**Background**

Moulding shops with injection presses of about 50 to 200 tonnes need a sprue picker: a small machine on the press that takes the sprue out of the open mould and drops it beside the press. Today an operator opens the gate for this, so cycle times wander. The buyer runs the presses, repairs the pickers itself and pays for every stop.

**Goals**

- Carry 2 kg at the gripper.
- Reach at least 420 mm below the mounting face; when raised, leave at least 100 mm free above it so that the mould can close.
- Move at least 100 mm along the mould's opening direction, adjustable, and pull a stuck sprue with 80 N.
- Drop the sprue at least 850 mm to either side of the machine's centre when set for the deepest mould.
- Hold the mould open for no more than 3.5 s.
- Run round the clock at four sprues a minute.
- Turn aside by hand for a mould change, and find its working position again without setting up.
- If air or power fails, a raised arm must not come down into the mould.

**Constraints**

- It stands on the customer's riser on the fixed platen: four M10 screws from below on a 110 mm circle. The platen's edge is 100 mm from the circle's centre.
- Height above the mounting face: at most 1,450 mm, under the crane. Mass: at most 40 kg, for two people to lift.
- Supply: air at 0.5 to 0.8 MPa, and 40 W at 230 V.
- It must exchange emergency stop, gate and mould signals with the press.
- Wearing parts must be trade items, changed with ordinary tools.
- Volume: 600 a year. This is a cheap product, and price decides most orders.
- The maker builds press auxiliaries in a general machine shop. Its mill takes nothing that stands taller than 500 mm, and permanent casting dies don't pay at this volume.

**Design reasoning**

## What the brief fixes

The jaws must travel from 100 mm above the mounting face to 420 below it. I take a 600 mm stroke, which puts the tips at 122 above and 478 below. The moving arm weighs about 5 kg, so 7 kg loaded. At 1.5 m/s it carries 0.5 × 7 × 1.5² = 7.9 J into each end stop.

## Getting out of the mould and to the side

| Choice | Taken | Rejected, and why |
|---|---|---|
| Sideways move | Arm swings about a horizontal axis | A traverse reaching 850 mm to both sides needs 1.7 m of guide and a long drive |
| Power | Air cylinders | Merely lifting 7 kg at 1.5 m/s takes 7 × 9.81 × 1.5 = 103 W; we have 40 |
| Arm | One stage, about 1,290 mm high with its cable chain | Two stages are shorter, but add a rail and a belt that 1,450 mm doesn't require |
| Column | Cast aluminium | In iron the 7 mm walls alone (1.6 million mm³) add 7 kg, giving at least 42 kg |

The swing axis lies 505 mm above the mounting face. The arm hangs 300 mm out from the column's axis, on a carriage that slides along two rods.

## Force on each axis, at 0.5 MPa

| Axis | Needed | Available |
|---|---|---|
| Swing, arm out level | 2 kg at 983 mm, 19 N m; arm's centre about 450 mm out, 22 N m: 41 N m | 1,257 mm² × 0.5 × 84 mm = 53 N m |
| Vertical | 69 N | 412 mm² × 0.5 = 206 N up |
| Kick | 80 N | 206 N outward, 245 N inward |
| Wrist | 2 kg, 50 mm off its axis: 1.0 N m | 264 mm² × 0.5 × 10 mm = 1.3 N m, about 1.2 after friction |
| Jaws | 20 N of weight; 2 kg × 87 m/s² − 20 N = 154 N when the rising arm stops in 13 mm | about 135 N a jaw, so the teeth must bite |

The swivel is turned by hand.

## A swing that adjusts without losing home

A 40 × 150 cylinder pushes a crank. The crank's two slots are arcs about the cylinder's lower pivot, so moving the pin leaves the home position alone. The inner end gives 90°, the outer end 60°, and the other slot swings the arm to the other side.

When the descending arm is braked, about 290 N acts on the carriage: 7.9 J over 45 mm, plus the weights of arm and carriage. With the beam's weight, that bends the 35 mm shaft by about 113 N m at the front bearing, or 27 MPa. The lock nut clamps both inner rings on a sleeve, and the rear outer ring stands 0.1 mm clear of its shoulder, so tightening doesn't load the balls.

## A kick that is stronger than its guide

With the arm hanging, the carriage then bends each 20 mm rod to about 145 N × 273 mm / 785 mm³ = 50 MPa. The limit is the bushings. Only the near rod has two, 72 mm apart, and the jaws hang 983 mm below them. A pull of 80 N bends that rod with up to 79 N m, or 100 MPa, and puts 1,090 N on each of its bushings; this size bears about 1,370 N at rest, which is reached at 100 N. In motion it is rated at only about 880 N, so the two must stand farther apart. That makes the carriage longer and weighs more on the beam; how much has to be worked out. Circlips hold the bushings, so they can be replaced.

Two hand levers lock the cylinder's bracket and the inner stop on the near rod.

## Stopping the arm, and keeping it up

The rail travels with the arm through two blocks on the carriage. Down, a clamped stop meets an absorber of 45 mm stroke. Up, a smaller one takes 7.9 J + 206 N × 13 mm, about 11 J, of its 20 J, and a rubber bumper ends the travel.

A spring pushes a pin under a catch on the raised arm. Air draws the pin back only above 48 N / 173 mm² = 0.28 MPa, while the loaded arm hangs on 69 / 412 = 0.17 MPa. So the pin is out before the arm can sink.

## Wrist and jaws

A rack turns a 20-tooth pinion through 90°. In the gripper, a 16 mm cylinder drives a 30° cone between two rollers, which multiplies its 100 N. A spring opens the jaws. Their faces are grooved both ways, so that teeth stand across the sprue's weight and across the kick's pull.

## Pieces and how they are made

| Pieces | Material | Process |
|---|---|---|
| Column, crank, root bracket, carriage | A356 | Sand cast, milled |
| Foot, swivel ring, swivel cap | S235 | Turned from sawn slices |
| Swing shaft, pivot screw | C45 | Turned, milled |
| Bearing sleeve; pin spacer | S235 tube; 11SMnPb30 | Sawn and faced; turned |
| Guide rods | Hardened shafting | Cut off, tapped |
| Arm, side covers | 6063-T6 | Extruded |
| End plate, kick bracket, kick stop, lock bracket, foot plate, wrist housing, gripper clamp | 6061-T6 | Milled |
| Slot nut, stroke stop, its shoe, return stop, rack, jaw housing | C45 | Milled |
| Lock catch, jaws; pinion shaft | 42CrMo4 | Milled; turned and hobbed |
| Cone, rollers | 100Cr6 | Turned, hardened, ground |
| Jaw spring | Spring steel | Coiled |
| Control box, valve tray, valve cover, chain support, chain bracket, socket plate, wrist cover | DC01 | Laser cut, bent where needed |
| Conduit holder; conduit bracket | S355; S235 | Laser cut; the second bent |
| Relay board | FR4 | Etched, placed |

Sand patterns suit 600 a year, and ask for draft and machining stock. The column is 530 mm tall, so it is milled lying down. The two extrusions save milling long sections from bar.

Cylinders, absorbers, guide, bushings, bearings, valves, chain and power supply are trade items.

## Air, signals and hoses

Five closed-centre valves sit on the column. At a stop they shut, each axis halts and the jaws keep their load; a dump valve vents the manifold, which sets the drop lock. Two guard relays, fed by switches, let the mould close only with the arm up or swung out, and let the arm descend only with the mould open or the arm swung out. The tubes of every cylinder but the swing's run through a conduit to the carriage; those of wrist and gripper go on through a cable chain and down inside the arm.

## Building and repairing it

Foot, ring and column come first, then shaft, swing cylinder and crank. The beam is built on the bench with its carriage and clamped to the shaft. The vertical cylinder follows, then the finished arm from below, then the stroke stop, lock and chain. Valves and control box close the job. Wrist and gripper come off as units.

## Check against the brief

| Target | Verdict |
|---|---|
| 2 kg | The cylinders suffice, the wrist's only with the load's centre within about 60 mm of its axis. The jaws' hold when the rising arm stops is to be tested |
| 420 mm below, 100 above | Met: 478 and 122 |
| 100 mm kick | Met: 120, shifted or shortened with the two levers |
| 80 N pull | The drive suffices and the bushings stay under their limit at rest, but not under their rating in motion; their life is to be tested once they stand farther apart, and so is the jaws' hold. Friction alone would take a coefficient of 80 / (2 × 135) = 0.3, and polyethylene on steel gives about 0.2, so the jaws have teeth across this pull too, and the trade gripper asked for below needs them as well |
| 850 mm to either side | Met at full stroke with 90° of swing: 983. At the 60° setting it is 851, too close to count on |
| 3.5 s mould open | Estimated at 2.5 s; to be tested |
| Four a minute, round the clock | To be tested, bushings first |
| Turn aside and return | Met: 90° swivel with index plunger |
| Raised arm stays up | Met by design with the arm fully up: it sinks 3 mm onto the pin. Missed lower down and with the arm swung out, where only trapped air holds it: the rod lock and check valves asked for below must do that |
| 1,450 mm high | Met: about 1,290 |
| 40 kg | Estimated at 35 to 38 without the changes named here: 37.6 in the pieces if bought ones count as solid metal, about 2.7 less at their listed weights, and 0.4 in tubes and leads. That leaves at least 2 for the changes; to be weighed with them |
| Air at 0.5 to 0.8 MPa | Met: the forces above are those at 0.5, and the regulator brings 0.8 down to that |
| 40 W | Met: about 0.5 A at 24 V, 12 W |
| Riser, and platen's edge at 100 mm | Met: four M10 on 110; foot and swivel ring stay within a radius of 95 |
| Signals to and from the press | Missed in part: relays and a 19-pole socket exchange them, but emergency stop and gate have only one channel each; to be tested with each press |
| Wearing parts from the trade, ordinary tools | Missed in part: bushings, bearings, guide and absorbers are trade items, but guide rods, jaws, jaw spring, rollers, cone, rack, pinion and lock catch are our own, the vertical cylinder's rod is lengthened to order, and the swing shaft's nut needs a hook spanner, which comes in the box. A trade gripper and a trade rotary actuator must replace ours, with no less grip and torque; price, weight and length have to be worked out, with 12 N m to spare on the swing and 22 mm under the raised jaws. Question to the buyer: will spares from us do for the rest, and that spanner for an ordinary tool? |
| Low price | Not costed: our pieces, the trade items and the changes named here have to be priced before release |

Weak spots:

- A jammed sprue lets the kick stall at 206 N or more, which overloads the bushings (206 × 983 / 72 = 2,810 N) and can overload the lower wrist bearing. The kick needs a pressure regulator of its own besides the wider bushing spacing; its setting, between the 80 N pull and what bushings and bearing bear, has to be worked out.
- The drop lock is the only brake, and works only with the arm up. Lower down, trapped air holds the arm, and that can leak. The vertical cylinder needs a rod lock, set by springs and released only once air carries the arm again; holding force, length and weight have to be worked out. The swing cylinder has only 11 mm of rod free for one at home, so its ports need piloted check valves and its valve a vented centre; where their pilot tubes branch off has to be worked out, and how far the arm still sinks is to be tested.
- One stop sets both strokes, so a shallow mould also brings the drop point closer. The brief sets its 850 mm for the deepest mould only.
- The stop link to the press has one channel, so one welded contact can defeat it. Emergency stop, both ways, and gate need two channels each and a safety relay; whether 19 poles and the room in the control box suffice has to be worked out.
- The arm's 15 rail threads need a position zone of 0.2 mm, and the first rails must be checked against it.

The model that follows doesn't have these changes yet. I hold back its release until it has them all, everything is priced and the buyer has answered.

design.py (build123d, millimetres) builds the pieces and their assembly, and ends with product, the parts list, where each made piece names the folder of its shop programs. Its other words: bodies: what moves as one, the first standing still; joins: how the copies of a body hold; joints: a tree, each at 0 in the pose drawn; stops: copies that meet at the end of a range; loops: pins that close a linkage; couples: gears, screws, belts and cables; followers: pushed along until they touch; springs: their two ends; cables: drawn only; order: each copy with the way it comes from, and how far; show: about six seconds of the product at work; stands: false if it is held, hung or bolted down; mounted: what a wall, door or bench holds; edge: stands at a table's edge; yearly: how many are made in a year; spec: the ratings, loads, sizes and flows of such a product; drives: what moves each axis; tools: tool points with their payload; tolerances: datums, sizes and fits that matter, by piece. Part 1 of 4:

FILE: design.py
"""Pneumatic swing-arm sprue picker: swivel, swing, kick, vertical arm, wrist and gripper."""

from functools import cache
from math import atan2, cos, degrees, dist, pi, radians, sin, tan

from build123d import *


# ---------------------------------------------------------------- sizes
# Main axes
AXIS_Z = 505  # swing axis above the foot's underside
ARM_X = -300  # wrist axis along the beam
SWIVEL, SWING, WRIST = 90, 90, 90
KICK_IN, KICK_OUT = 25, 95  # toward the column and away from it
STROKE = 600

# Swivel
FOOT_D, FOOT_H = 186, 16
RING_D, RING_H = 190, 14
FLANGE_D, FLANGE_H = 188, 20
COLUMN_Z = FOOT_H + RING_H
FLANGE_TOP = COLUMN_Z + FLANGE_H
SPIGOT_D, CAP_D, CAP_H, CAP_PCD = 60, 80, 8, 36
RISER_PCD = 110  # four M10 from the riser
CLAMP_R, CLAMP_SLOT, NUT_WAY, NUT_WAY_H = 76, 10.5, 22, 12
FLANGE_BOLTS = [(x, y) for y in (-70, 70) for x in (-30, 30)]
FLANGE_DOWELS = [(-78, -28), (78, 28)]
INDEX_R, INDEX_ANGLE, INDEX_LIFT, INDEX_BODY = 83, 170, 8, FLANGE_H + RING_H - 1
INDEX_AT = (INDEX_R * cos(radians(INDEX_ANGLE)), INDEX_R * sin(radians(INDEX_ANGLE)))

# Column
COLUMN_X, COLUMN_Y, COLUMN_TOP, COLUMN_WALL = 70, 55, 560, 7  # half sizes across
HEAD_D, HEAD_FRONT, HEAD_REAR, HEAD_CORE = 94, -74, 104, 64
BEARING_6207, REAR_SEAT_PLAY = (35, 72, 17), 0.1  # the rear outer ring stands clear of its shoulder
DRAFT = 1.2

# Swing drive
SHAFT_D, SHAFT_FRONT, SHAFT_REAR, COLLAR_D = 35, -132, 163, 44
CRANK_BORE, CRANK_X, CRANK_HUB, CRANK_T = 30, 164, 26, 12
LOCK_NUT_H = 26
SLEEVE_D, SLEEVE_WALL, SLEEVE_LENGTH = 42.4, 3.2, HEAD_REAR - HEAD_FRONT - 2 * BEARING_6207[2]  # between the inner rings
ROOT_KEY, CRANK_KEY = (10, 8, 36, 5), (8, 7, 20, 4)  # DIN 6885: width, height, length, depth in the shaft
ROOT_KEY_X, CRANK_KEY_X = -106, 150.5
CRANK_SCREW = (-14, 27)
LINK_X, PIVOT_Z, EYE_W, EYE_PLAY = 136, 66, 16, 0.4
PIVOT_COLLAR, PIVOT_FLATS, PIVOT_PILOT, PIVOT_THREAD = (26, 6), 22, (14, 8), 20  # collar and pilot bore: across, long
PIN_R, PIN_ANGLE, WING, SLOT_W = 123, 36, 17, 12.5
SLOT_ENDS = (8, 17.5)  # about the cylinder's pivot: 90 and 60 degrees of swing
PIN_Y, PIN_Z = -PIN_R * sin(radians(PIN_ANGLE)), AXIS_Z - PIN_R * cos(radians(PIN_ANGLE))
LINK = dist((0, PIVOT_Z), (PIN_Y, PIN_Z))
LEAN = degrees(atan2(-PIN_Y, PIN_Z - PIVOT_Z))
SWING_STROKE, SWING_TUBE, SWING_PORTS = 150, 46, (31, 251)
SWING_SWITCHES = (66, 66 + SWING_STROKE)
ROD_END_H, ROD_END_COLLAR = 50, 22  # ISO 12240-4 series K, bore 12

# Beam
ROOT_X, ROOT_HUB, ROOT_LENGTH, ROOT_SOCKET = -80, 54, 42, 22
ROOT_SCREW = (-28, -38)
TIP_X, END_T, END_H, END_SOCKET, NOTCH_R = -660, 20, 46, 4, 45
BEAM_Y, ROD_Y, ROD_D = 123, 85, 20  # half widths inside the covers and between the rods' axes
ROD_X = ROOT_X - ROOT_LENGTH + ROOT_SOCKET
ROD_LENGTH = ROD_X - (TIP_X + END_T - END_SOCKET)
ROD_SINK, ROD_LEAD = 10.3, 1
COVER_H, COVER_T, COVER_LAND, COVER_SCREW_Z = 50, 8, 3, 17
COVER_LENGTH = ROOT_X - TIP_X - 4
COVER_X = ROOT_X - COVER_LENGTH / 2
ROOT_COVER_SCREWS = (-8, -33)
COVER_SCREWS = [TIP_X + END_T / 2 + 1, *(ROOT_X + x for x in ROOT_COVER_SCREWS)]
BRACKET_X, KICK_STOP_X, CLAMP_T, CLAMP_H = -470, -201, 20, 36
BRACKET_LEVER_Y, STOP_LEVER_Y, SLIT = -103, -67, 2
BRACKET_HUB, HUB_EDGE, BRACKET_SLOT, TAIL_PLAY = 40, 17 - ROD_Y, 24, 0.4
BUFFER_Y, BUFFER_DROP, BUFFER_STROKE, BUFFER_BODY, BUFFER_CAP = -52, 24, 15, 90, 12
AIR_TUBE, AIR_CAP, NOSE = 30, 32, 20  # round cylinders of 25 bore, nose M22 x 1.5
NOSE_HOLE, NOSE_SEAT, NOSE_NUT, NOSE_ROOM = 22.25, 10, (22, 27, 8), 42  # the wall that the nose nut clamps, and room for its spanner
KICK_BODY = 168

# Carriage: from the wrist axis and the swing axis
TOWER_TOP, TOWER_BOTTOM, WALL_FRONT, BLOCK_SEAT, CHEEK_Y, WEB_H = 95, -65, -50, -34, -32, 12
STRIKE_X, LUG_X = -35, 34
BLOCK_Z, BLOCK_PITCH, BLOCK_SINK = (-34, 62), 26, -44
BLOCK_HOLES = [(y, z + dz) for z in BLOCK_Z for dz in (-BLOCK_PITCH / 2, BLOCK_PITCH / 2) for y in (-BLOCK_PITCH / 2, BLOCK_PITCH / 2)]
BUSH_D, BUSH_L, CLIP_W, CLIP_GROOVE = 32, 42, 1.3, 33.7  # LM20UU, DIN 472 32 x 1.2
BUSH_CLIP = (CLIP_GROOVE, CLIP_W, 1.2, 3, 2)  # groove, its width, thickness, rim, eye
BUSH_ROWS = [(-ROD_Y, (-58, 14)), (ROD_Y, (-26,))]  # y, and where each bushing starts
KICK_NUT_X, KICK_NUT_ROOM = -42, 25  # seat of the inner nut on the kick's rod
LIFT_AT, LIFT_BODY, LIFT_SPARE = (-2, 42), 675, 5  # LIFT_SPARE: piston travel left beyond each stop
NUT_POCKET, NUT_WALL = 38, 4  # under the vertical cylinder, for a 27 mm socket
RETURN_AT, RETURN_BOSS, RETURN_SPARE = (-32, 49), 26, 2  # absorber of the way up, and its stroke left when the arm is home
DAMPER_AT, DAMPER_STROKE, DAMPER_TOP, DAMPER_CAP = (-7, -47), 45, 124, 25
SUPPORT_SCREWS = [(21, 85), (41, 85)]
LOCK_SCREWS = [(4, -54), (28, -54)]
LOCK_AT, LOCK_T, LOCK_STROKE, LOCK_PORT = (8, -107), 10, 10, (10, 0, -26)
HOLDER_SCREWS = [(-42, 0), (-42, 16)]
GLAND_AT, HOLDER_T = (-30, 82), 5
TIE_Z = (725, 853, 960, 1081)

# Arm: from the wrist axis and its own lower end
ARM_Z, ARM_LENGTH = 373, 907
ARM_FRONT, ARM_BACK, ARM_Y, ARM_FRONT_WALL, ARM_BACK_WALL = -6, 18, 16, 7.5, 4
ARM_PORTS = [(5, -10.5), (5, 10.5)]
ARM_SLOTS, ARM_SLOT = (26, 666), (38, 15)
RAIL_Z, RAIL_LENGTH, RAIL_W, RAIL_PITCH, RAIL_SINK = 4, 900, 15, 60, 5.3
RAIL_TOP, RAIL_WAIST = ARM_FRONT - RAIL_W, (-16, -11)
RAIL_HOLES = [41 + k * RAIL_PITCH for k in range(15)]
ARM_HOLE_ZONE = 0.2  # position of the arm's threads; it leaves the rail 0.3 of the room round an M4
STOP_Z, STOP_H, STRIKER_T, STOP_SCREW = 812, 36, 10, 12
SHOE_T, SHOE_W, SHOE_DIMPLE = 4, 14, 0.8
STOP_RISE = AXIS_Z + DAMPER_TOP + DAMPER_CAP + STROKE - (STOP_Z - STRIKER_T / 2)
BUMPER_AT, BUMPER_H, BUMPER_STUD = (-42, 14), 6, 9
RETURN_TOP = AXIS_Z + TOWER_BOTTOM - BUMPER_H
RETURN_Z, RETURN_LEG = RETURN_TOP - STOP_H / 2, -5  # RETURN_LEG: the leg's near side
CATCH_Z, CATCH_T, CATCH_SCREWS = 31, 8, [(-2.2, 5), (-2.2, 15)]  # 3 above the lock's pin
ARM_BRACKET_Z, ARM_BRACKET_H, ARM_BRACKET_SCREWS, TIE_SLOT = 688, 119, (30, 100), ((52, 102), 14, 4)

# Cable chain: from the wrist axis
CHAIN_X, CHAIN_Y, CHAIN_W, CHAIN_H, CHAIN_PITCH = 47, -2, 34, 18, 20
CHAIN_LINKS, FIRST_BENT, BENT_LINKS, LINK_TURN = 38, 27, 9, 30  # LINK_TURN: what a link's stops allow
CHAIN_FIXED_Z, CHAIN_END, CHAIN_HOLE, CHAIN_HOLES, CHAIN_SOLE = 696, 18, 10, (-7.5, 7.5), 2.5
CHAIN_FIXED_Y = CHAIN_Y - CHAIN_PITCH / tan(radians(90 / BENT_LINKS))
CHAIN_MOVING_Z = CHAIN_FIXED_Z + CHAIN_PITCH * (2 * FIRST_BENT + BENT_LINKS - CHAIN_LINKS - 3)
BRACKET_T, SUPPORT_TOP, SUPPORT_BOTTOM = 2, 321, 129

# Wrist and gripper: from the wrist axis
PLATE_T, HOUSING_H = 12, 57
ARM_SOCKET, ARM_SOCKET_PLAY = 2, 0.3
PLATE_TOP = ARM_Z + ARM_SOCKET
PLATE_Z = PLATE_TOP - PLATE_T
WRIST_Z = PLATE_Z - HOUSING_H
HOUSING_X, HOUSING_Y, UPSTAND_Y = (-18, 32), (-38, 31), -26
HOUSING_SCREWS, HOUSING_SINK = [(x, side * y) for x, y in ((-11, 20), (25.5, 14)) for side in (-1, 1)], 17
HOUSING_DOWELS, DOWEL_DEPTH = [(0, -19.5), (0, 19.5)], 8
PANEL_Z, PANEL_SIZE, PANEL_DEPTH, GREASE_Z, PANEL_SCREWS = 45, (38, 18), 1.5, 44, [(-12, 47), (12, 47)]
CLIP_AT, CLIP_REACH = (-10, 20), 10
BEARING_6901, UPPER_BEARING = (12, 24, 6), 35
WRIST_CLIP = (25.2, CLIP_W, 1.2, 2.5, 1.5)  # DIN 472 24 x 1.2
WRIST_GROOVES = [UPPER_BEARING - CLIP_W, BEARING_6901[2]]
MODULE, TEETH, BACKLASH = 1, 20, 0.08
PITCH_R = MODULE * TEETH / 2
RACK_X, RACK_SIDE, RACK_Y, RACK_PLAY = 15, 12, (-35, 5), 0.3  # RACK_PLAY: in its way, across and in height
RACK_Z = HOUSING_H - RACK_SIDE / 2
RACK_TRAVEL = PITCH_R * radians(WRIST)
TURNER_SIDE, TURNER_LENGTH, TURNER_HOLES, TURNER_PORTS = 34, 60, 12, (-12, -40)
TURNER_PILOT, PILOT_DEPTH = 18, 17  # the rack goes in through its bore
GRIP_X, GRIP_Y = 20, 32
GRIP_CLAMP_H, GRIP_BODY, JAW_HOUSING_H, SET_SCREW_Z = 25, 66, 58, -13
GRIP_TOP = WRIST_Z - GRIP_CLAMP_H
GRIP_BOTTOM = GRIP_TOP - GRIP_BODY
GRIP_TOP_SCREWS, GRIP_BOTTOM_SCREWS = [(-5.5, -11.5), (5.5, 11.5)], [(0, -11.5), (0, 11.5)]
GRIP_PORTS, GRIP_STROKE = (-19, -48), 15
CONE_D, CONE_NECK, CONE_LENGTH, CONE_ANGLE, CONE_GAP = 14, 7, 27, 15, 2
CONE_FLATS = (12, 5)  # across, long
JAW_T, JAW_PIVOT, JAW_LENGTH, JAW_TAIL, JAW_OPEN, JAW_ROOF = 10, (8, -51), 42, 24, 9.5, 10
JAW_FORK = JAW_T + 0.4  # room for the roller pins, ISO 2338, at their longest
ROLLER_D, ROLLER_W = 8, 4
ROLLER_Y = CONE_D / 2 + (JAW_PIVOT[1] + JAW_TAIL + CONE_GAP + CONE_NECK) * tan(radians(CONE_ANGLE)) + ROLLER_D / 2 / cos(radians(CONE_ANGLE))
SPRING_Z, SPRING_D, SPRING_WIRE, SPRING_FITTED, SPRING_FREE = -12, 6, 0.6, 18, 24

# Control box and valves
SHEET = 1.2
BOX_X, BOX_DEPTH, BOX_Z, BOX_H, BOX_R, BOX_TAB = 54, 68, 291, 318, 3, 20
BOX_SCREWS = [(x, z) for z in (-BOX_H / 2 - 12, BOX_H / 2 + 12) for x in (-43, 43)]
SWITCH_AT, SWITCH_HOLE, STOP_AT, BUZZER_AT, BUZZER_EAR = (-23, 120), (22, 29), (26, 74), (22, 122), 20
BUZZER_SCREWS = [(BUZZER_AT[0] + s * BUZZER_EAR, BUZZER_AT[1] - s * BUZZER_EAR) for s in (-1, 1)]
VENT_AT, VENT_PITCH, VENT_D = (-17, 71), (11.5, 11), 4
PENDANT_AT, BOX_EARTH = (36, -45), (-40, -45)  # in the underside
BOARD, BOARD_R, BOARD_Z, BOARD_T, SPACER_H = (90, 130), 2, 320, 1.6, 10
BOARD_HOLES = [(x, y) for x in (-40, 40) for y in (-60, 60)]
COIL_PLUGS = [(x, 57) for x in range(-30, 31, 12)]  # wrist, grip, vertical, kick, swing, dump valve
INPUT_PLUGS = [(x, 47) for x in range(-35, 0, 10)]  # swung in, swung out, arm up, sprue held
BUZZER_PLUG, STOP_PLUG, SUPPLY_PLUG, PRESS_PLUG, PENDANT_PLUG = (5, 47), (38, 20), (-26, -57), (-37, 10), (10, -57)
SUPPLY_AT, SUPPLY_SCREWS = (-12, 200), (-45, 45)
EARTHS, EARTH_PAD, LUG_T = [(32, z) for z in (196, 215, 234)], (54, 14, 1.5), 0.8  # inlet, box and supply, on a bare pad: length, width, depth
FRONT_WAY, REAR_WAY, WAY_D, MAINS_WAY, MAINS_WAY_D = (0, 410), (0, 452), 24, (-32, 147), 12  # cable holes in the column
VALVE_Z, VALVE_PITCH, MANIFOLD_T = 380, 13, 22
MANIFOLD_SCREWS = [(x, z) for z in (-22, 22) for x in (-39, 39)]
TRAY_X, TRAY_DEPTH, TRAY_Z = 50, 49, (-55, 95)
HOOD_Y, HOOD_Z, HOOD_APRON, HOOD_GLAND = (31, 121), (-45, 102), (-125, 35), (22, 75)
HOOD_SCREWS, CLINCH_HOLE = [(39, -34), (39, 75)], 5.4
SHELF_T, SHELF_Z, SHELF_W, SHELF_LEG = 4, HOOD_Z[1] + 1, 66, 34  # the conduit's bracket
SHELF_SCREWS = [(HOOD_GLAND[0] + x, SHELF_Z + 25) for x in (-24, 24)]
REGULATOR_AT, REGULATOR_SCREWS, REGULATOR_OUT = (22, 198), (-14, 14), (-32, 26)
DUMP_AT, DUMP_T, DUMP_SCREWS, DUMP_IN, DUMP_OUT = (-2, 283), 34, [(-14, 12), (14, -12)], (-8, 26), (2, 13)
HATCH_AT, HATCH, SOCKET_PLATE = (-28, 150), (32, 92), (46, 120)
HATCH_SCREWS, SOCKETS, FUSE_AT = [(0, -53), (0, 53)], [(0, 0), (0, -30)], (0, 30)  # on the plate; SOCKETS: mains, press
SOCKET_D, FUSE_D, KEY_FLAT = 16, 12, 0.7

# Threads: pitch, clearance hole, counterbore
PITCH = {3: 0.5, 4: 0.7, 5: 0.8, 6: 1, 8: 1.25, 10: 1.5, 12: 1.75}
CLEAR = {3: 3.4, 4: 4.5, 5: 5.5, 6: 6.6, 8: 9, 10: 11}
SINK = {3: 6.5, 4: 8, 5: 10, 6: 11, 8: 15, 10: 17.5}
G18 = (9.73, 0.907)  # G1/8
TIGHT, EASY = -0.02, 0.02  # on a reamed or bored hole: a press fit, a slip fit

X, Y, Z = Vector(1, 0, 0), Vector(0, 1, 0), Vector(0, 0, 1)
UP, DOWN = (Align.CENTER, Align.CENTER, Align.MIN), (Align.CENTER, Align.CENTER, Align.MAX)
CUT, KEEP = Mode.SUBTRACT, Mode.INTERSECT


# ---------------------------------------------------------------- features
def facing(at, out, side=None):
    """A place whose z points along out."""
    return Plane(origin=at, z_dir=out, x_dir=side or (Y if abs(Vector(out).X) > 0.9 else X)).location


def block(x, y, z, mode=Mode.ADD):
    """A box between three pairs of coordinates."""
    with Locations((min(x), min(y), min(z))):
        Box(*(abs(b - a) for a, b in (x, y, z)), align=Align.MIN, mode=mode)


def boss(points, out, d, height, mode=Mode.ADD):
    with Locations(*(facing(p, out) for p in points)):
        Cylinder(d / 2, height, align=UP, mode=mode)


def holes(points, out, d, depth):
    """Holes in the face that looks along out."""
    with Locations(*(facing(p, out) for p in points)):
        Cylinder(d / 2, depth, align=DOWN, mode=CUT)


def tapped(points, out, size, depth):
    """Blind threads, with the tap drill three pitches deeper."""
    holes(points, out, size, depth)
    holes(points, out, round(size - PITCH[size], 1), depth + 3 * PITCH[size])


def counterbored(points, out, size, sink, depth):
    holes(points, out, SINK[size], sink)
    holes(points, out, CLEAR[size], depth)


def lead_in(points, out, d, size=0.5):
    with Locations(*(facing(p, out) for p in points)):
        Cone(d / 2, d / 2 + size, size, align=DOWN, mode=CUT)


def seat(points, out, d, depth):
    """A bored seat with its lead-in."""
    holes(points, out, d, depth)
    lead_in(points, out, d)


def keyed_holes(points, out, d, depth):
    """Panel holes with a flat that keeps a socket from turning."""
    for point in points:
        with BuildSketch(Plane(facing(point, out))) as hole:
            Circle(d / 2 + 0.1)
            with Locations((d / 2 - KEY_FLAT + 0.1, 0)):
                Rectangle(d, d, align=(Align.MIN, Align.CENTER), mode=CUT)
        extrude(hole.sketch, amount=-depth, mode=CUT)


def hexagon(across, z0, z1, mode=Mode.ADD):
    extrude(hexagon_sketch(across, z0), amount=z1 - z0, mode=mode)


def hexagon_sketch(across, z):
    with BuildSketch(Plane.XY.offset(z)) as sketch:
        RegularPolygon(across / 2, 6, major_radius=False)
    return sketch.sketch


def outline(plane, *corners):
    """A sketch through corners (u, v) or (u, v, radius)."""
    with BuildSketch(plane) as sketch:
        Polygon(*(c[:2] for c in corners), align=None)
        for u, v, *radius in corners:
            if radius:
                fillet(sketch.vertices().sort_by_distance((u, v, 0))[0], radius[0])
    return sketch.sketch


def turned(*profile, mode=Mode.ADD):
    """A revolve about z through (diameter, z)."""
    revolve(outline(Plane.XZ, *((d / 2, *rest) for d, *rest in profile)), Axis.Z, mode=mode)


def rounded(plane, at, width, height, radius):
    with BuildSketch(plane) as sketch:
        with Locations(at):
            RectangleRounded(width, height, radius)
    return sketch.sketch


def obround(plane, at, length, width, angle=0):
    with BuildSketch(plane) as sketch:
        with Locations(at):
            SlotOverall(length, width, rotation=angle)
    return sketch.sketch


def arc_slot(plane, centre, radius, start, end, width):
    with BuildSketch(plane) as sketch:
        with BuildLine(mode=Mode.PRIVATE) as path:
            CenterArc(centre, radius, start, end - start)
        SlotArc(path.wire(), width)
    return sketch.sketch


def folded(plane, thickness, radius, *middle):
    """The section of a bent sheet through the corners of its middle line."""
    with BuildSketch(plane) as sketch:
        with BuildLine():
            FilletPolyline(*middle, radius=radius + thickness / 2)
        trace(line_width=thickness)
    return sketch.sketch


def corners_at(sketch, *points):
    return [sketch.vertices().sort_by_distance((*p, 0))[0] for p in points]


def polar(radius, count, start=0):
    return [(radius * cos(radians(start + 360 * k / count)), radius * sin(radians(start + 360 * k / count))) for k in range(count)]


def on_x(x, points):
    return [(x, y, z) for y, z in points]


def on_y(y, points):
    return [(x, y, z) for x, z in points]


def on_z(z, points):
    return [(x, y, z) for x, y in points]


def shifted(points, du, dv):
    return [(u + du, v + dv) for u, v in points]


def lean(depth, angle=DRAFT):
    return depth * tan(radians(angle))


# ---------------------------------------------------------------- swivel
FOOT_PROFILE = [(0, 0), (FOOT_D - 2, 0), (FOOT_D, 1), (FOOT_D, FOOT_H - 1), (FOOT_D - 2, FOOT_H), (SPIGOT_D - 0.06, FOOT_H),
                (SPIGOT_D - 0.06, COLUMN_Z - 0.95), (SPIGOT_D - 2.06, COLUMN_Z + 0.05), (0, COLUMN_Z + 0.05)]
RING_PROFILE = [(SPIGOT_D + 2, 0), (RING_D - 1, 0), (RING_D, 0.5), (RING_D, RING_H - 0.5), (RING_D - 1, RING_H), (SPIGOT_D + 1, RING_H), (SPIGOT_D, RING_H - 0.5), (SPIGOT_D, 1)]
CAP_PROFILE = [(0, 0), (CAP_D - 1, 0), (CAP_D, 0.5), (CAP_D, CAP_H - 1), (CAP_D - 2, CAP_H), (0, CAP_H)]
SLOT_INSET = degrees((CLAMP_SLOT - 10) / 2 / CLAMP_R)


def make_foot():
    """The riser's top disc. The ends of its curved slot stop the swivel."""
    with BuildPart() as foot:
        turned(*FOOT_PROFILE)
        extrude(arc_slot(Plane.XY, (0, 0), CLAMP_R, SLOT_INSET, SWIVEL - SLOT_INSET, CLAMP_SLOT), amount=FOOT_H, mode=CUT)
        extrude(arc_slot(Plane.XY, (0, 0), CLAMP_R, -8, SWIVEL + 8, NUT_WAY), amount=NUT_WAY_H, mode=CUT)
        holes(on_z(0, polar(RISER_PCD / 2, 4, 45)), -Z, 10, FOOT_H)
        tapped(on_z(COLUMN_Z + 0.05, polar(CAP_PCD / 2, 3)), Z, 8, 15)
        seat([(*INDEX_AT, FOOT_H)], Z, 6, FOOT_H)
    return foot.part


def make_swivel_ring():
    with BuildPart() as ring:
        turned(*RING_PROFILE)
        holes(on_z(RING_H, FLANGE_BOLTS + [INDEX_AT]), Z, 10, RING_H)
        holes([(0, CLAMP_R, RING_H)], Z, CLEAR[10], RING_H)
        seat(on_z(RING_H, FLANGE_DOWELS), Z, 6 + TIGHT, RING_H)
    return ring.part


def make_swivel_cap():
    """Keeps the ring on the spigot with 0.05 of lift"""
    with BuildPart() as cap:
        turned(*CAP_PROFILE)
        holes(on_z(CAP_H, polar(CAP_PCD / 2, 3)), Z, CLEAR[8], CAP_H)
    return cap.part


def make_slot_nut():
    """Drawn against the roof of the foot's slot"""
    with BuildPart() as nut:
        extrude(rounded(Plane.XY, (0, 0), 30, 19, 4), amount=1 - NUT_WAY_H)
        holes([(0, 0, 0)], Z, 10, NUT_WAY_H)
    return nut.part


# ---------------------------------------------------------------- column
LUG_D, LUG_END, CAST_STOCK = 34, LINK_X - (EYE_W + EYE_PLAY) / 2 - PIVOT_COLLAR[1], 2
BOLT_SEATS = [((-27, -Y), 38), ((27, -Y), 38), ((0, Y), 96)]
HATCH_OPENING = rounded(Plane.XZ.offset(-COLUMN_Y), HATCH_AT, *HATCH, 8)
EARTH_FACE = obround(Plane.XZ.offset(COLUMN_Y), EARTHS[1], *EARTH_PAD[:2], 90)


@cache
def column_body():
    """The column as cast, before coring; it parts at y = 0."""
    low, top = COLUMN_Z - CAST_STOCK, FLANGE_TOP + 1
    with BuildPart() as half:
        extrude(outline(Plane.YZ, (0, top - 4), (COLUMN_Y, top - 4), (COLUMN_Y, COLUMN_TOP - lean(COLUMN_Y, 2), 42), (0, COLUMN_TOP)), amount=COLUMN_X + 2, both=True)
        side = COLUMN_X + lean(COLUMN_Y) / 2
        extrude(outline(Plane.XY, (-side, 0), (side, 0), (side - lean(80), 80), (lean(80) - side, 80)), amount=COLUMN_TOP + 10, mode=KEEP)
        fillet([e for e in half.edges() if abs(e.center().X) > COLUMN_X - 2 and e.center().Y > 1 and e.center().Z > top], 14)
        radius = FLANGE_D / 2
        with BuildPart(mode=Mode.PRIVATE) as flange:
            extrude(outline(Plane.YZ, (0, low - lean(100)), (100, low), (100, top), (0, top + lean(100))), amount=100, both=True)
            boss([(0, 0, 0)], Z, FLANGE_D, 100, mode=KEEP)
        add(flange.part)
        fillet([e for e in half.edges() if top < e.center().Z < top + 3 and e.center().Y > 1 and max((e @ t).length for t in (0, 1)) < Vector(radius - 4, 0, top).length], 3)
    with BuildPart() as body:
        add(half.part)
        mirror(about=Plane.XZ)
        front, rear, lug = HEAD_FRONT - CAST_STOCK, HEAD_REAR + CAST_STOCK, LUG_END + CAST_STOCK
        revolve(outline(Plane.XY.offset(AXIS_Z), (front - 1, 0), (front, HEAD_D / 2 - 4), (-COLUMN_X + 4, HEAD_D / 2 - 3), (COLUMN_X - 12, HEAD_D / 2 + 3),
                        (rear, HEAD_D / 2, 7), (rear + 1, 0)), Axis((0, 0, AXIS_Z), X))
        fillet(body.edges(Select.NEW), 3)
        revolve(outline(Plane.XY.offset(PIVOT_Z), (COLUMN_X - 4, 0), (COLUMN_X - 4, LUG_D / 2 + 3), (lug, LUG_D / 2 - 2), (lug + 0.4, 0)), Axis((0, 0, PIVOT_Z), X))
        with BuildPart(mode=Mode.PRIVATE) as gusset:
            extrude(outline(Plane.YZ, (4 - COLUMN_Y, top - 2), (4 - COLUMN_Y, top + 44), (-88, top - 2)), amount=6, both=True)
            extrude(outline(Plane.XY, (-5, -50), (-3.5, -90), (3.5, -90), (5, -50)), amount=120, mode=KEEP)
        add(gusset.part)
        fillet([e for e in body.edges(Select.NEW) if abs(e.center().X) > 1], 3)
    return body.part


@cache
def column_core(prints=0):
    """The room inside, open at the foot and at both bearings"""
    wide, deep = COLUMN_X - COLUMN_WALL, COLUMN_Y - COLUMN_WALL
    shoulder = HEAD_FRONT + BEARING_6207[2] + 4
    with BuildPart() as core:
        extrude(outline(Plane.YZ, (-deep, 10 - prints), (deep, 10 - prints), (deep, COLUMN_TOP - COLUMN_WALL - 1, 35), (-deep, COLUMN_TOP - COLUMN_WALL - 1, 35)), amount=wide, both=True)
        fillet([e for e in core.edges() if abs(e.center().X) > wide - 1 and e.center().Z > 20], 9)
        extrude(outline(Plane.XZ, (-wide - 2, AXIS_Z - 75), (shoulder, AXIS_Z - 45), (shoulder, COLUMN_TOP), (-wide - 2, COLUMN_TOP)), amount=60, both=True, mode=CUT)
        fillet([e for e in core.edges(Select.NEW) if e.length > 1 and e.center().Z > AXIS_Z - 65], 3)
        boss([(HEAD_FRONT - 5 - prints, 0, AXIS_Z)], X, HEAD_CORE, HEAD_REAR - HEAD_FRONT + 10 + 2 * prints)
    return core.part


def make_column():
    bore, width = BEARING_6207[1:]
    with BuildPart() as column:
        add(column_body())
        add(column_core(), mode=CUT)
        # machined faces
        block((-100, 100), (-100, 100), (0, COLUMN_Z), CUT)
        boss([(HEAD_FRONT, 0, AXIS_Z)], -X, HEAD_D + 10, 10, CUT)
        boss([(HEAD_REAR, 0, AXIS_Z)], X, HEAD_D + 10, 10, CUT)
        boss([(LUG_END, 0, PIVOT_Z)], X, LUG_D + 10, 10, CUT)
        for (x, way), length in BOLT_SEATS:
            extrude(obround(Plane.XZ.offset(-way.Y * (COLUMN_Y + 4)), (x, FLANGE_TOP + 8), length, 16), amount=40, dir=way, mode=CUT)
        extrude(obround(Plane.YZ.offset(-COLUMN_X - 4), (INDEX_AT[1], FLANGE_TOP + 8), 34, 16), amount=30, dir=-X, mode=CUT)
        # bearing seats and the pivot of the swing cylinder
        seat([(HEAD_FRONT, 0, AXIS_Z)], -X, bore + TIGHT, width)
        seat([(HEAD_REAR, 0, AXIS_Z)], X, bore + TIGHT, width + REAR_SEAT_PLAY)
        seat([(LUG_END, 0, PIVOT_Z)], X, *PIVOT_PILOT)
        tapped([(LUG_END - PIVOT_PILOT[1], 0, PIVOT_Z)], X, 12, PIVOT_THREAD + 3)
        # flange
        holes(on_z(COLUMN_Z, FLANGE_BOLTS + [(0, CLAMP_R), INDEX_AT]), -Z, CLEAR[10], FLANGE_H + 1)
        seat(on_z(COLUMN_Z, FLANGE_DOWELS), -Z, 6 + EASY, 14)
        # box side
        wall = COLUMN_WALL + 1
        holes(on_y(-COLUMN_Y, shifted(BOX_SCREWS, 0, BOX_Z)), -Y, 5, wall)
        holes(on_y(-COLUMN_Y, shifted(BOARD_HOLES, 0, BOARD_Z)), -Y, 3, wall)
        holes(on_y(-COLUMN_Y, [(SUPPLY_AT[0], SUPPLY_AT[1] + z) for z in SUPPLY_SCREWS] + EARTHS), -Y, 4, wall)
        extrude(EARTH_FACE, amount=-EARTH_PAD[2], mode=CUT)
        holes(on_y(-COLUMN_Y, [FRONT_WAY]), -Y, WAY_D, wall)
        holes(on_y(-COLUMN_Y, [MAINS_WAY]), -Y, MAINS_WAY_D, wall)
        # valve side
        holes(on_y(COLUMN_Y, shifted(MANIFOLD_SCREWS, 0, VALVE_Z)), Y, 4, wall)
        holes(on_y(COLUMN_Y, [(REGULATOR_AT[0] + x, REGULATOR_AT[1] + 32) for x in REGULATOR_SCREWS]), Y, 4, wall)
        holes(on_y(COLUMN_Y, shifted(DUMP_SCREWS, *DUMP_AT) + shifted(HATCH_SCREWS, *HATCH_AT)), Y, 4, wall)
        holes(on_y(COLUMN_Y, shifted(SHELF_SCREWS, 0, VALVE_Z)), Y, 5, wall)
        extrude(HATCH_OPENING, amount=wall, mode=CUT)
        holes(on_y(COLUMN_Y, [REAR_WAY]), Y, WAY_D, wall)
    return column.part


# ---------------------------------------------------------------- swing
CRANK_SEAT_X = CRANK_X - CRANK_HUB
SHAFT_PROFILE = [(0, SHAFT_FRONT), (SHAFT_D - 2, SHAFT_FRONT), (SHAFT_D - 0.02, SHAFT_FRONT + 1), (SHAFT_D - 0.02, ROOT_X), (COLLAR_D, ROOT_X), (COLLAR_D, HEAD_FRONT),
                 (SHAFT_D, HEAD_FRONT), (SHAFT_D, HEAD_FRONT + 20), (SHAFT_D - 1, HEAD_FRONT + 22), (SHAFT_D - 1, HEAD_REAR - 22), (SHAFT_D, HEAD_REAR - 20),
                 (SHAFT_D, CRANK_SEAT_X - 1), (SHAFT_D - 2, CRANK_SEAT_X), (CRANK_BORE - 0.02, CRANK_SEAT_X), (CRANK_BORE - 0.02, SHAFT_REAR - 1), (CRANK_BORE - 2, SHAFT_REAR), (0, SHAFT_REAR)]
SHAFT_KEYS = [(ROOT_KEY_X, SHAFT_D, ROOT_KEY), (CRANK_KEY_X, CRANK_BORE, CRANK_KEY)]
SPACER_PROFILE = [(12.2, 0), (15, 0), (15, 1), (24, 2), (24, CRANK_X - CRANK_T - LINK_X - EYE_W / 2), (12.2, CRANK_X - CRANK_T - LINK_X - EYE_W / 2)]
JOURNAL_END = PIVOT_COLLAR[1] + EYE_W + EYE_PLAY
PIVOT_TIP, PIVOT_END, PIVOT_SPIGOT = -PIVOT_PILOT[1] - PIVOT_THREAD, JOURNAL_END + 16, PIVOT_PILOT[0] - 0.03
PIVOT_PROFILE = [(0, PIVOT_TIP), (9.6, PIVOT_TIP), (12, PIVOT_TIP + 1.2), (12, 3 - PIVOT_PILOT[1]), (PIVOT_SPIGOT - 1, 3 - PIVOT_PILOT[1]), (PIVOT_SPIGOT, 3.5 - PIVOT_PILOT[1]), (PIVOT_SPIGOT, 0),
                 (PIVOT_COLLAR[0], 0), PIVOT_COLLAR, (11.96, PIVOT_COLLAR[1]), (11.96, JOURNAL_END - 0.3), (11.36, JOURNAL_END), (10, JOURNAL_END), (10, PIVOT_END - 1), (8, PIVOT_END), (0, PIVOT_END)]


def make_swing_shaft():
    """Along z; threaded M35 x 1.5 behind the rear bearing."""
    with BuildPart() as shaft:
        turned(*SHAFT_PROFILE)
        for z, d, (width, _, length, depth) in SHAFT_KEYS:
            extrude(obround(Plane.YZ.offset(d / 2 - depth), (0, z), length, width, 90), amount=10, mode=CUT)
    return shaft.part


def make_bearing_sleeve():
    """The lock nut clamps both inner rings on it, so that its force passes no ball"""
    with BuildPart() as sleeve:
        turned((SLEEVE_D - 2 * SLEEVE_WALL, 0), (SLEEVE_D, 0), (SLEEVE_D, SLEEVE_LENGTH), (SLEEVE_D - 2 * SLEEVE_WALL, SLEEVE_LENGTH))
    return sleeve.part


def make_pivot_screw():
    """Stud for the swing cylinder's eye: M12 and a pilot in the lug, a collar on its face, M10 for the nut. Origin on that face."""
    with BuildPart() as stud:
        turned(*PIVOT_PROFILE)
        for side in (-1, 1):
            block((side * PIVOT_FLATS / 2, side * PIVOT_FLATS), (-PIVOT_FLATS, PIVOT_FLATS), (0, PIVOT_COLLAR[1]), CUT)
    return stud.part


def make_pin_spacer():
    with BuildPart() as spacer:
        turned(*SPACER_PROFILE)
    return spacer.part


def keyway_reach(d, key):
    return d / 2 - key[3] + key[1] + 0.3


def crank_slots(plane, width):
    """Arcs about the cylinder's pivot: the pin sets the angle and the side, and leaves the home position alone."""
    inner, outer = SLOT_ENDS
    return [arc_slot(plane, (0, PIVOT_Z - AXIS_Z), LINK, start, end, width) for start, end in ((90 + inner, 90 + outer), (90 - outer, 90 - inner))]


@cache
def crank_casting():
    back = Plane.YZ.offset(1.5)
    with BuildPart() as crank:
        with BuildSketch(back) as hub:
            Circle(35)
            with Locations((0, 22)):
                RectangleRounded(62, 48, 12)
        with BuildSketch(back) as arm:
            add(arc_slot(Plane.XY, (0, PIVOT_Z - AXIS_Z), LINK, 90 - WING, 90 + WING, 40))
            Polygon((-33, 0), (-36, -52), (-72, -92), (72, -92), (36, -52), (33, 0), align=None)
            fillet(corners_at(arm, (-36, -52), (36, -52), (-58, -77), (58, -77)), 25)
        extrude(arm.sketch, amount=-CRANK_T - 3.1, taper=2)
        extrude(hub.sketch, amount=-CRANK_HUB - 3, taper=2)
        fillet(crank.edges(Select.NEW), 3)
    return crank.part


def make_crank():
    """Origin on the swing axis, in its outer face."""
    x, z = CRANK_SCREW
    with BuildPart() as crank:
        add(crank_casting())
        block((0, 5), (-150, 150), (-150, 60), CUT)
        block((-CRANK_HUB - 5, -CRANK_HUB), (-50, 50), (-50, 60), CUT)
        for pad in crank_slots(Plane.YZ.offset(-CRANK_T), 26):
            extrude(pad, amount=-3, mode=CUT)
        for slot in crank_slots(Plane.YZ, SLOT_W):
            extrude(slot, amount=-CRANK_T, mode=CUT)
        seat([(-CRANK_HUB, 0, 0)], -X, CRANK_BORE, CRANK_HUB)
        block((-CRANK_HUB, 0), (0, keyway_reach(CRANK_BORE, CRANK_KEY)), (-CRANK_KEY[0] / 2, CRANK_KEY[0] / 2), CUT)
        holes([(x, -35, z)], -Y, SINK[8], 13)
        holes([(x, -35, z)], -Y, CLEAR[8], 35)
        tapped([(x, 0, z)], -Y, 8, 21)
        block((-CRANK_HUB, 0), (-SLIT / 2, SLIT / 2), (0, 60), CUT)
    return crank.part


# ---------------------------------------------------------------- beam
ROD_POINTS = [(-ROD_Y, 0), (ROD_Y, 0)]


@cache
def root_casting():
    back, edge, high = Plane.YZ.offset(1.5), BEAM_Y + 3, COVER_H / 2 - 0.5
    with BuildPart() as root:
        extrude(rounded(back, (0, 0), 2 * edge - 8, 2 * high - 4, 3), amount=-21.5, taper=1.5)
        with BuildSketch(back) as ends:
            with Locations(*ROD_POINTS):
                Circle(20)
            for side in (-1, 1):
                with Locations((side * (edge - 9), 0)):
                    RectangleRounded(18, 2 * high, 3)
                with Locations((side * (ROD_Y + 18), 0)):
                    Rectangle(20, 24)
            fillet([v for v in ends.vertices() if abs(abs(v.Y) - 12) < 0.01], 3)
        extrude(ends.sketch, amount=-ROOT_LENGTH - 1.5, taper=1.5)
        with BuildSketch(back) as hub:
            Circle(35)
            with Locations((0, -30)):
                RectangleRounded(54, 50, 9)
        extrude(hub.sketch, amount=-ROOT_HUB - 1.5, taper=1.5)
        fillet([e for e in root.edges() if abs(e.center().X + 20) < 0.01 and abs(e.center().Z) < high - 4], 2.5)
    return root.part


def make_root_bracket():
    """Origin on the swing axis, in the face that bears on the shaft's collar."""
    x, z = ROOT_SCREW
    with BuildPart() as root:
        add(root_casting())
        block((0, 5), (-150, 150), (-70, 50), CUT)
        for side in (-1, 1):
            block((-60, 5), (side * BEAM_Y, side * 150), (-50, 50), CUT)
            tapped([(dx, side * BEAM_Y, dz) for dx in ROOT_COVER_SCREWS for dz in (-COVER_SCREW_Z, COVER_SCREW_Z)], Y * side, 5, 9)
        seat([(0, 0, 0)], X, SHAFT_D, ROOT_HUB)
        block((-ROOT_HUB, 0), (0, keyway_reach(SHAFT_D, ROOT_KEY)), (-ROOT_KEY[0] / 2, ROOT_KEY[0] / 2), CUT)
        seat(on_x(-ROOT_LENGTH, ROD_POINTS), -X, ROD_D, ROOT_SOCKET)
        counterbored(on_x(0, ROD_POINTS), X, 10, ROD_SINK, ROOT_LENGTH)
        holes([(x, -30, z)], -Y, SINK[10], 10)
        holes([(x, -30, z)], -Y, CLEAR[10], 30)
        holes([(x, 0, z)], -Y, 10, 30)
        block((-ROOT_HUB, 0), (-SLIT / 2, SLIT / 2), (-60, 0), CUT)
    return root.part


GUIDE_D = ROD_D - 0.02
ROD_PROFILE = [(0, 0), (GUIDE_D - ROD_LEAD, 0), (GUIDE_D, ROD_LEAD), (GUIDE_D, ROD_LENGTH - ROD_LEAD), (GUIDE_D - ROD_LEAD, ROD_LENGTH), (0, ROD_LENGTH)]


def make_guide_rod():
    """Shafting, g6, sold ground with a skin of 60 HRC; its ends are ground square, with a lead-in for the bushings' seals."""
    with BuildPart() as rod:
        turned(*ROD_PROFILE)
        tapped([(0, 0, 0)], -Z, 10, 23)
        tapped([(0, 0, ROD_LENGTH)], Z, 10, 23)
    return rod.part


def make_end_plate():
    """The notch lets the kick cylinder's tail through. Origin in the outer face."""
    with BuildPart() as plate:
        with BuildSketch(Plane.YZ) as face:
            RectangleRounded(2 * BEAM_Y, END_H, 2)
            with Locations((0, END_H / 2)):
                Circle(NOTCH_R + 14)
            with Locations((0, END_H / 2 + 50)):
                Rectangle(2 * BEAM_Y, 100, mode=CUT)
            with Locations((0, END_H / 2)):
                Circle(NOTCH_R, mode=CUT)
            fillet(corners_at(face, (-37, -END_H / 2), (37, -END_H / 2)), 25)
            fillet(corners_at(face, (-NOTCH_R, END_H / 2), (NOTCH_R, END_H / 2)), 6)
        extrude(amount=END_T)
        counterbored(on_x(0, ROD_POINTS), -X, 10, ROD_SINK, END_T)
        seat(on_x(END_T, ROD_POINTS), X, ROD_D, END_SOCKET)
        for side in (-1, 1):
            tapped([(COVER_SCREWS[0] - TIP_X, side * BEAM_Y, z) for z in (-COVER_SCREW_Z, COVER_SCREW_Z)], Y * side, 5, 9)
    return plate.part


def cover_section():
    """Across (y outward, z): two lands with a hollow between them, and a crowned face."""
    h, t = COVER_H / 2, COVER_T
    return outline(Plane.YZ, (0, -h, 0.5), (t - 3, -h, 1.5), (t, -11, 20), (t, 11, 20), (t - 3, h, 1.5), (0, h, 0.5), (0, 11, 0.5), (t - 3.5, 8, 2), (t - 3.5, -8, 2), (0, -11, 0.5))


def make_side_cover():
    with BuildPart() as cover:
        extrude(cover_section(), amount=COVER_LENGTH / 2, both=True)
        counterbored([(x - COVER_X, COVER_T, z) for x in COVER_SCREWS for z in (-COVER_SCREW_Z, COVER_SCREW_Z)], Y, 5, COVER_T - COVER_LAND, COVER_T)
    return cover.part


def clamp_screw_hole(y):
    holes([(0, y, CLAMP_H / 2)], Z, CLEAR[8], CLAMP_H / 2)


FAR_SLOT = obround(Plane.YZ, (ROD_Y, 0), BRACKET_SLOT, ROD_D + 0.1)


def make_kick_bracket():
    """Carries the kick cylinder. Its long hub slides and is locked on the near rod; the far rod, in a slot, only keeps it level."""
    near, far, h, face = -ROD_Y - 28, ROD_Y + 18, CLAMP_H / 2, CLAMP_T / 2
    with BuildPart() as bracket:
        extrude(rounded(Plane.YZ.offset(face), ((near + far) / 2, 0), far - near, CLAMP_H, 4), amount=-BRACKET_HUB)
        block((face - BRACKET_HUB, -face), (HUB_EDGE, far), (-h, h), CUT)
        seat([(face, -ROD_Y, 0)], X, ROD_D + 0.03, BRACKET_HUB)
        extrude(FAR_SLOT, amount=face, both=True, mode=CUT)
        block((NOSE_SEAT - face, face), (-NOSE_ROOM / 2, NOSE_ROOM / 2), (-h, h), CUT)
        holes([(face, 0, 0)], X, NOSE_HOLE, CLAMP_T)
        holes([(face, BUFFER_Y, 0)], X, 14, CLAMP_T)
        clamp_screw_hole(BRACKET_LEVER_Y)
        holes([(0, BRACKET_LEVER_Y, 0)], Z, 8, h)
        block((-BRACKET_HUB, face), (near, -ROD_Y), (-SLIT / 2, SLIT / 2), CUT)
    return bracket.part


def make_kick_stop():
    """Locked on the near rod; the carriage's absorber meets its lower jaw. Its tail rides on the side cover and keeps it from turning."""
    h, inner, low, tail = CLAMP_H / 2, BUFFER_Y + 10, -BUFFER_DROP - 10, TAIL_PLAY - BEAM_Y
    with BuildPart() as stop:
        extrude(outline(Plane.YZ, (tail, -h, 1), (-ROD_Y + 2, -h, 6), (STOP_LEVER_Y - 6, low, 4), (inner, low, 4), (inner, h, 4), (tail, h, 1)), amount=CLAMP_T / 2, both=True)
        seat([(CLAMP_T / 2, -ROD_Y, 0)], X, ROD_D + 0.03, CLAMP_T)
        clamp_screw_hole(STOP_LEVER_Y)
        tapped([(0, STOP_LEVER_Y, 0)], Z, 8, 19)
        block((-CLAMP_T, CLAMP_T), (-ROD_Y, inner), (-SLIT / 2, SLIT / 2), CUT)
    return stop.part


# ---------------------------------------------------------------- carriage
def bush_span(starts):
    return starts[0] - CLIP_W - 2.7, starts[-1] + BUSH_L + CLIP_W + 2.7


def clip_places():
    """y and the start of each circlip groove."""
    return [(y, x) for y, starts in BUSH_ROWS for start in starts for x in (start - CLIP_W, start + BUSH_L + 0.1)]


@cache
def carriage_casting():
    """It parts at the height of the rods."""
    front, inner, cheek = WALL_FRONT - 1.5, BLOCK_SEAT + 3.5, CHEEK_Y - 3.3
    ear_x, ear_y = RETURN_AT[0] - RETURN_BOSS / 2, RETURN_AT[1] + RETURN_BOSS / 2
    rim = LIFT_AT[0] + NUT_POCKET / 2 + NUT_WALL
    tower = [(front, cheek, 5), (51, cheek, 5), (51, -19, 5), (inner, -19, 1), (inner, 27, 5), (front, 27, 5)]
    with BuildPart() as carriage:
        extrude(outline(Plane.XY, *tower), amount=TOWER_BOTTOM, taper=DRAFT)
        with BuildSketch() as upper:
            add(outline(Plane.XY, *tower))
            with Locations(DAMPER_AT):
                Circle(18)
            fillet(corners_at(upper, (DAMPER_AT[0] - 14, cheek), (DAMPER_AT[0] + 14, cheek)), 3)
        extrude(amount=TOWER_TOP + CAST_STOCK, taper=DRAFT)
        with BuildSketch() as webs:
            add(outline(Plane.XY, (STRIKE_X - 1.5, -ROD_Y), (LUG_X + 1.5, -ROD_Y), (LUG_X + 1.5, -28), (STRIKE_X - 1.5, -28)))
            add(outline(Plane.XY, (ear_x, 20), (rim, 20, 8), (rim, LIFT_AT[1] + 8, 20), (19, LIFT_AT[1] + 18), (19, ROD_Y), (-28, ROD_Y), (ear_x, ear_y - 4, 12)))
        extrude(webs.sketch, amount=WEB_H + 1.5, taper=2)
        extrude(webs.sketch, amount=-WEB_H + 1, taper=2)
        fillet([e for e in carriage.edges() if abs(e.center().Z - WEB_H - 1.5) < 0.01 and -66 < e.center().Y < cheek + 1 and abs(e.center().X) < 33], 2.5)
        extrude(outline(Plane.XY, (LUG_X - 21, -68, 5), (LUG_X + 2.5, -68, 5), (LUG_X + 2.5, -28), (LUG_X - 21, -28)), amount=-BUFFER_DROP - 13, taper=2)
        for y, starts in BUSH_ROWS:
            a, b = bush_span(starts)
            revolve(outline(Plane.XY, (a - 0.6, y), (a, y + 22, 2), (b, y + 22, 2), (b + 0.6, y)), Axis((0, y, 0), X))
        # blends where the webs meet the tower
        middles = [(e, e.center()) for e in carriage.edges()]
        fillet([e for e, c in middles if 19 < c.Y < 28 and ear_x + 2 < c.X < inner + 1 and abs(c.Z) < WEB_H + 3 or abs(c.Z + WEB_H - 1) < 0.01 and abs(c.Y - cheek) < 1], 3)
    return carriage.part


CHEEK_PADS = [rounded(Plane.XZ.offset(-CHEEK_Y), at, *size, 8.2) for at, size in (((43, 100), (64, 58)), ((26, -62), (72, 42)))]

def make_carriage():
    with BuildPart() as carriage:
        add(carriage_casting())
        # top, the seat of the rail blocks, and the pads on the near cheek
        block((-70, 70), (-80, 40), (TOWER_TOP, TOWER_TOP + 5), CUT)
        block((BLOCK_SEAT, BLOCK_SEAT + 10), (-17.05, 18), (TOWER_BOTTOM, TOWER_TOP), CUT)
        for pad in CHEEK_PADS:
            extrude(pad, amount=6, mode=CUT)
        holes(on_y(CHEEK_Y, SUPPORT_SCREWS + LOCK_SCREWS), -Y, 5, 13)
        counterbored(on_x(WALL_FRONT - 2, BLOCK_HOLES), -X, 4, BLOCK_SINK - WALL_FRONT + 2, 20)
        tapped(on_z(TOWER_TOP, HOLDER_SCREWS), Z, 5, 9)
        # ball bushings between circlips
        for y, starts in BUSH_ROWS:
            a, b = bush_span(starts)
            boss([(a, y, 0)], X, BUSH_D, b - a, CUT)
            boss([(a + 1, y, 0)], -X, BUSH_D + 2, 12, CUT)
            boss([(b - 1, y, 0)], X, BUSH_D + 2, 12, CUT)
        boss([(x, y, 0) for y, x in clip_places()], X, CLIP_GROOVE, CLIP_W, CUT)
        # kick: the rod's two nuts in a clearance hole, strike face, absorber lug
        boss([(WALL_FRONT, 0, 0)], -X, 22, 5, CUT)
        holes([(WALL_FRONT, 0, 0)], -X, CLEAR[10], 20)
        boss([(KICK_NUT_X, 0, 0)], X, KICK_NUT_ROOM, 15, CUT)
        boss([(STRIKE_X, BUFFER_Y, 0)], -X, 16, 5, CUT)
        boss([(LUG_X - 0.5, BUFFER_Y, -BUFFER_DROP)], X, 25, 5, CUT)
        holes([(LUG_X, BUFFER_Y, -BUFFER_DROP)], X, 14, 24)
        # vertical cylinder with its nose nut, and both absorbers
        boss([(*LIFT_AT, WEB_H)], Z, 36, 5, CUT)
        holes([(*LIFT_AT, WEB_H)], Z, NOSE_HOLE, 2 * WEB_H)
        boss([(*LIFT_AT, WEB_H - NOSE_SEAT)], -Z, NUT_POCKET, 2 * WEB_H, CUT)
        boss([(*RETURN_AT, WEB_H)], Z, RETURN_BOSS + 2, 5, CUT)
        holes([(*RETURN_AT, WEB_H)], Z, 14, 2 * WEB_H)
        holes([(*DAMPER_AT, TOWER_TOP)], Z, 20, 30)
        holes([(*DAMPER_AT, TOWER_TOP - 30)], Z, 21, TOWER_TOP - 30 + WEB_H)
    return carriage.part


def make_lock_bracket():
    """Hangs under the carriage with the drop lock. Origin at the lock's pin."""
    screws = shifted(LOCK_SCREWS, -LOCK_AT[0], -LOCK_AT[1])
    (left, top), (right, _) = screws
    with BuildPart() as bracket:
        extrude(outline(Plane.XZ, (left - 10, -13, 8), (14, -13, 8), (14, 10, 8), (right + 11, 28, 8), (right + 11, top + 8, 3), (left - 10, top + 8, 3)), amount=LOCK_T)
        holes(on_y(-LOCK_T, screws), -Y, CLEAR[5], LOCK_T)
        holes([(0, -LOCK_T, 0)], -Y, 14, LOCK_T)
    return bracket.part


def make_conduit_holder():
    x, y = GLAND_AT
    with BuildPart() as holder:
        extrude(outline(Plane.XY, (-50, -8, 4), (-34.5, -8, 4), (-34.5, 24, 6), (-28, 56, 6), (x + 23, y - 14, 10), (x + 23, y + 23, 20), (x - 23, y + 23, 20), (x - 23, 50, 20), (-50, 24, 20)), amount=HOLDER_T)
        holes([(x, y, HOLDER_T)], Z, 32.5, HOLDER_T)
        holes(on_z(HOLDER_T, HOLDER_SCREWS), Z, CLEAR[5], HOLDER_T)
    return holder.part


CHAIN_SCREWS = [CHAIN_X + x for x in CHAIN_HOLES]
SUPPORT_Y = CHAIN_FIXED_Y - CHAIN_H / 2 - BRACKET_T
ARM_BRACKET_Y = CHAIN_Y - CHAIN_H / 2 - BRACKET_T


def make_chain_support():
    """A channel for the chain's fixed end; one flange runs on to a foot on the carriage."""
    t, web = BRACKET_T, SUPPORT_Y
    left, right, foot = CHAIN_X - CHAIN_W / 2 - 1 - t / 2, CHAIN_X + CHAIN_W / 2 + 1 + t / 2, SUPPORT_SCREWS[0][1] - 11
    with BuildPart() as support:
        extrude(folded(Plane.XY.offset(foot), t, t, (left, web + 25), (left, web + t / 2), (right, web + t / 2), (right, CHEEK_Y - t / 2), (14.5, CHEEK_Y - t / 2)), amount=SUPPORT_TOP - foot)
        extrude(outline(Plane.YZ, (web, SUPPORT_BOTTOM), (web + 25, SUPPORT_BOTTOM), (CHEEK_Y - 14, foot), (CHEEK_Y, foot), (CHEEK_Y, foot + 48), (CHEEK_Y - 24, foot + 48),
                        (web + 25, SUPPORT_BOTTOM + 30), (web + 25, SUPPORT_TOP - 60), (web + 14, SUPPORT_TOP), (web, SUPPORT_TOP)), amount=80, mode=KEEP)
        holes(on_y(CHEEK_Y - t, SUPPORT_SCREWS), -Y, CLEAR[5], t)
        holes([(x, web, CHAIN_FIXED_Z + CHAIN_HOLE - AXIS_Z) for x in CHAIN_SCREWS], -Y, CLEAR[4], t)
    return support.part


# ---------------------------------------------------------------- arm
def arm_section():
    """A thick wall for the rail, two screw ports, and a void for the tubes."""
    void, back = ARM_FRONT + ARM_FRONT_WALL, ARM_BACK - ARM_BACK_WALL
    with BuildSketch() as section:
        with Locations(((ARM_FRONT + ARM_BACK) / 2, 0)):
            RectangleRounded(ARM_BACK - ARM_FRONT, 2 * ARM_Y, 1.5)
        add(outline(Plane.XY, (void, -5.5, 1), (10, -5.5, 3), (10, -12.5, 1.5), (back, -12.5, 1.5), (back, 12.5, 1.5), (10, 12.5, 1.5), (10, 5.5, 3), (void, 5.5, 1)), mode=CUT)
        with Locations(*ARM_PORTS):
            Circle(2.5, mode=CUT)
        with Locations(*((x, side * (ARM_Y + 0.4)) for x in (1.5, 11) for side in (-1, 1))):
            Circle(1, mode=CUT)
    return section.sketch


def make_arm():
    with BuildPart() as arm:
        extrude(arm_section(), amount=ARM_LENGTH)
        holes([(ARM_FRONT, 0, z) for z in RAIL_HOLES], -X, 4, ARM_FRONT_WALL + 0.5)
        holes(on_z(0, ARM_PORTS), -Z, 6, 19)
        tapped(on_y(-ARM_Y, shifted(CATCH_SCREWS, 0, CATCH_Z)), -Y, 4, 9.5)
        holes([(ARM_BACK, 2, ARM_BRACKET_Z + z) for z in ARM_BRACKET_SCREWS], X, 4, ARM_BACK_WALL + 0.5)
        for z in ARM_SLOTS:
            extrude(obround(Plane.YZ.offset(ARM_BACK), (0, z), *ARM_SLOT, 90), amount=-ARM_BACK_WALL - 0.5, mode=CUT)
    return arm.part


RAIL_CLAMP = (RAIL_TOP - 15, RAIL_WAIST[1] - 1, 15)  # front, back, half width
RAIL_GROOVE = (RAIL_TOP - 0.3, RAIL_WAIST[0] + 0.05, RAIL_W / 2 + 0.2, RAIL_W / 2 - 1.7)  # floor, lips, half widths at both
SHOE_GROOVE = (RAIL_GROOVE[0] - SHOE_T, *RAIL_GROOVE[1:])


def rail_clamp_slot(groove, height):
    """A T-slot whose lips hook into the waist of the size 15 rail."""
    floor, lips, wide, narrow = groove
    block((floor, lips), (-wide, wide), (-height, height), CUT)
    block((floor, 0), (-narrow, narrow), (-height, height), CUT)


def make_stroke_stop():
    front, back, half = RAIL_CLAMP
    x, y = DAMPER_AT
    with BuildPart() as stop:
        extrude(rounded(Plane.XY, ((front + back) / 2, 0), back - front, 2 * half, 2), amount=STOP_H / 2, both=True)
        extrude(outline(Plane.XY, (front - 4, -24, 20), (x - 6, y - 11, 14), (x + 11, y - 11, 10), (x + 11, y + 10, 8), (back, -22, 6), (back, half, 2), (front - 4, half, 4)), amount=STRIKER_T / 2, both=True)
        rail_clamp_slot(SHOE_GROOVE, STOP_H)
        holes([(front, 0, z) for z in (-STOP_SCREW, STOP_SCREW)], -X, 6, 15)
    return stop.part


def make_stop_shoe():
    """Bridges the rail's screw holes under the stroke stop's screws, whose tips keep it in"""
    with BuildPart() as shoe:
        extrude(rounded(Plane.XY, (0, 0), SHOE_W, STOP_H, 1), amount=SHOE_T)
        holes([(0, y, SHOE_T) for y in (-STOP_SCREW, STOP_SCREW)], Z, SINK[3], SHOE_DIMPLE)
    return shoe.part


def make_return_stop():
    """Its ear brakes on the carriage's absorber, and comes to rest on the bumper. A leg on the rail's far flank takes the ear's moment."""
    front, back, half = RAIL_CLAMP
    (x, y), (bumper_x, bumper_y), top = RETURN_AT, BUMPER_AT, STOP_H / 2
    with BuildPart() as stop:
        extrude(rounded(Plane.XY, ((front + back) / 2, 0), back - front, 2 * half, 2), amount=top, both=True)
        block((front, back), (-half, RETURN_LEG), (-top, top - STRIKER_T), CUT)
        extrude(outline(Plane.XY.offset(top), (front, 0), (back - 3, 0), (back - 3, half), (x + 9, half, 3.5), (x + 9, y + 9, 7), (x - 8, y + 9, 7),
                        (bumper_x - 9, bumper_y + 6, 20), (bumper_x - 9, bumper_y - 8, 7), (front, bumper_y - 8, 3.5)), amount=-STRIKER_T)
        rail_clamp_slot(RAIL_GROOVE, STOP_H)
        holes([(front, 0, STOP_SCREW)], -X, 6, 15)
        holes([(*BUMPER_AT, top)], Z, 6, STRIKER_T)
    return stop.part


def make_lock_catch():
    """Its ramp pushes the lock's pin aside as the arm comes up"""
    with BuildPart() as catch:
        extrude(outline(Plane.YZ.offset(-9), (-CATCH_T, 0), (0, 0), (0, 34), (-1, 34), (-CATCH_T, 21)), amount=23)
        counterbored(on_y(-CATCH_T, CATCH_SCREWS), -Y, 4, 4.2, CATCH_T)
    return catch.part
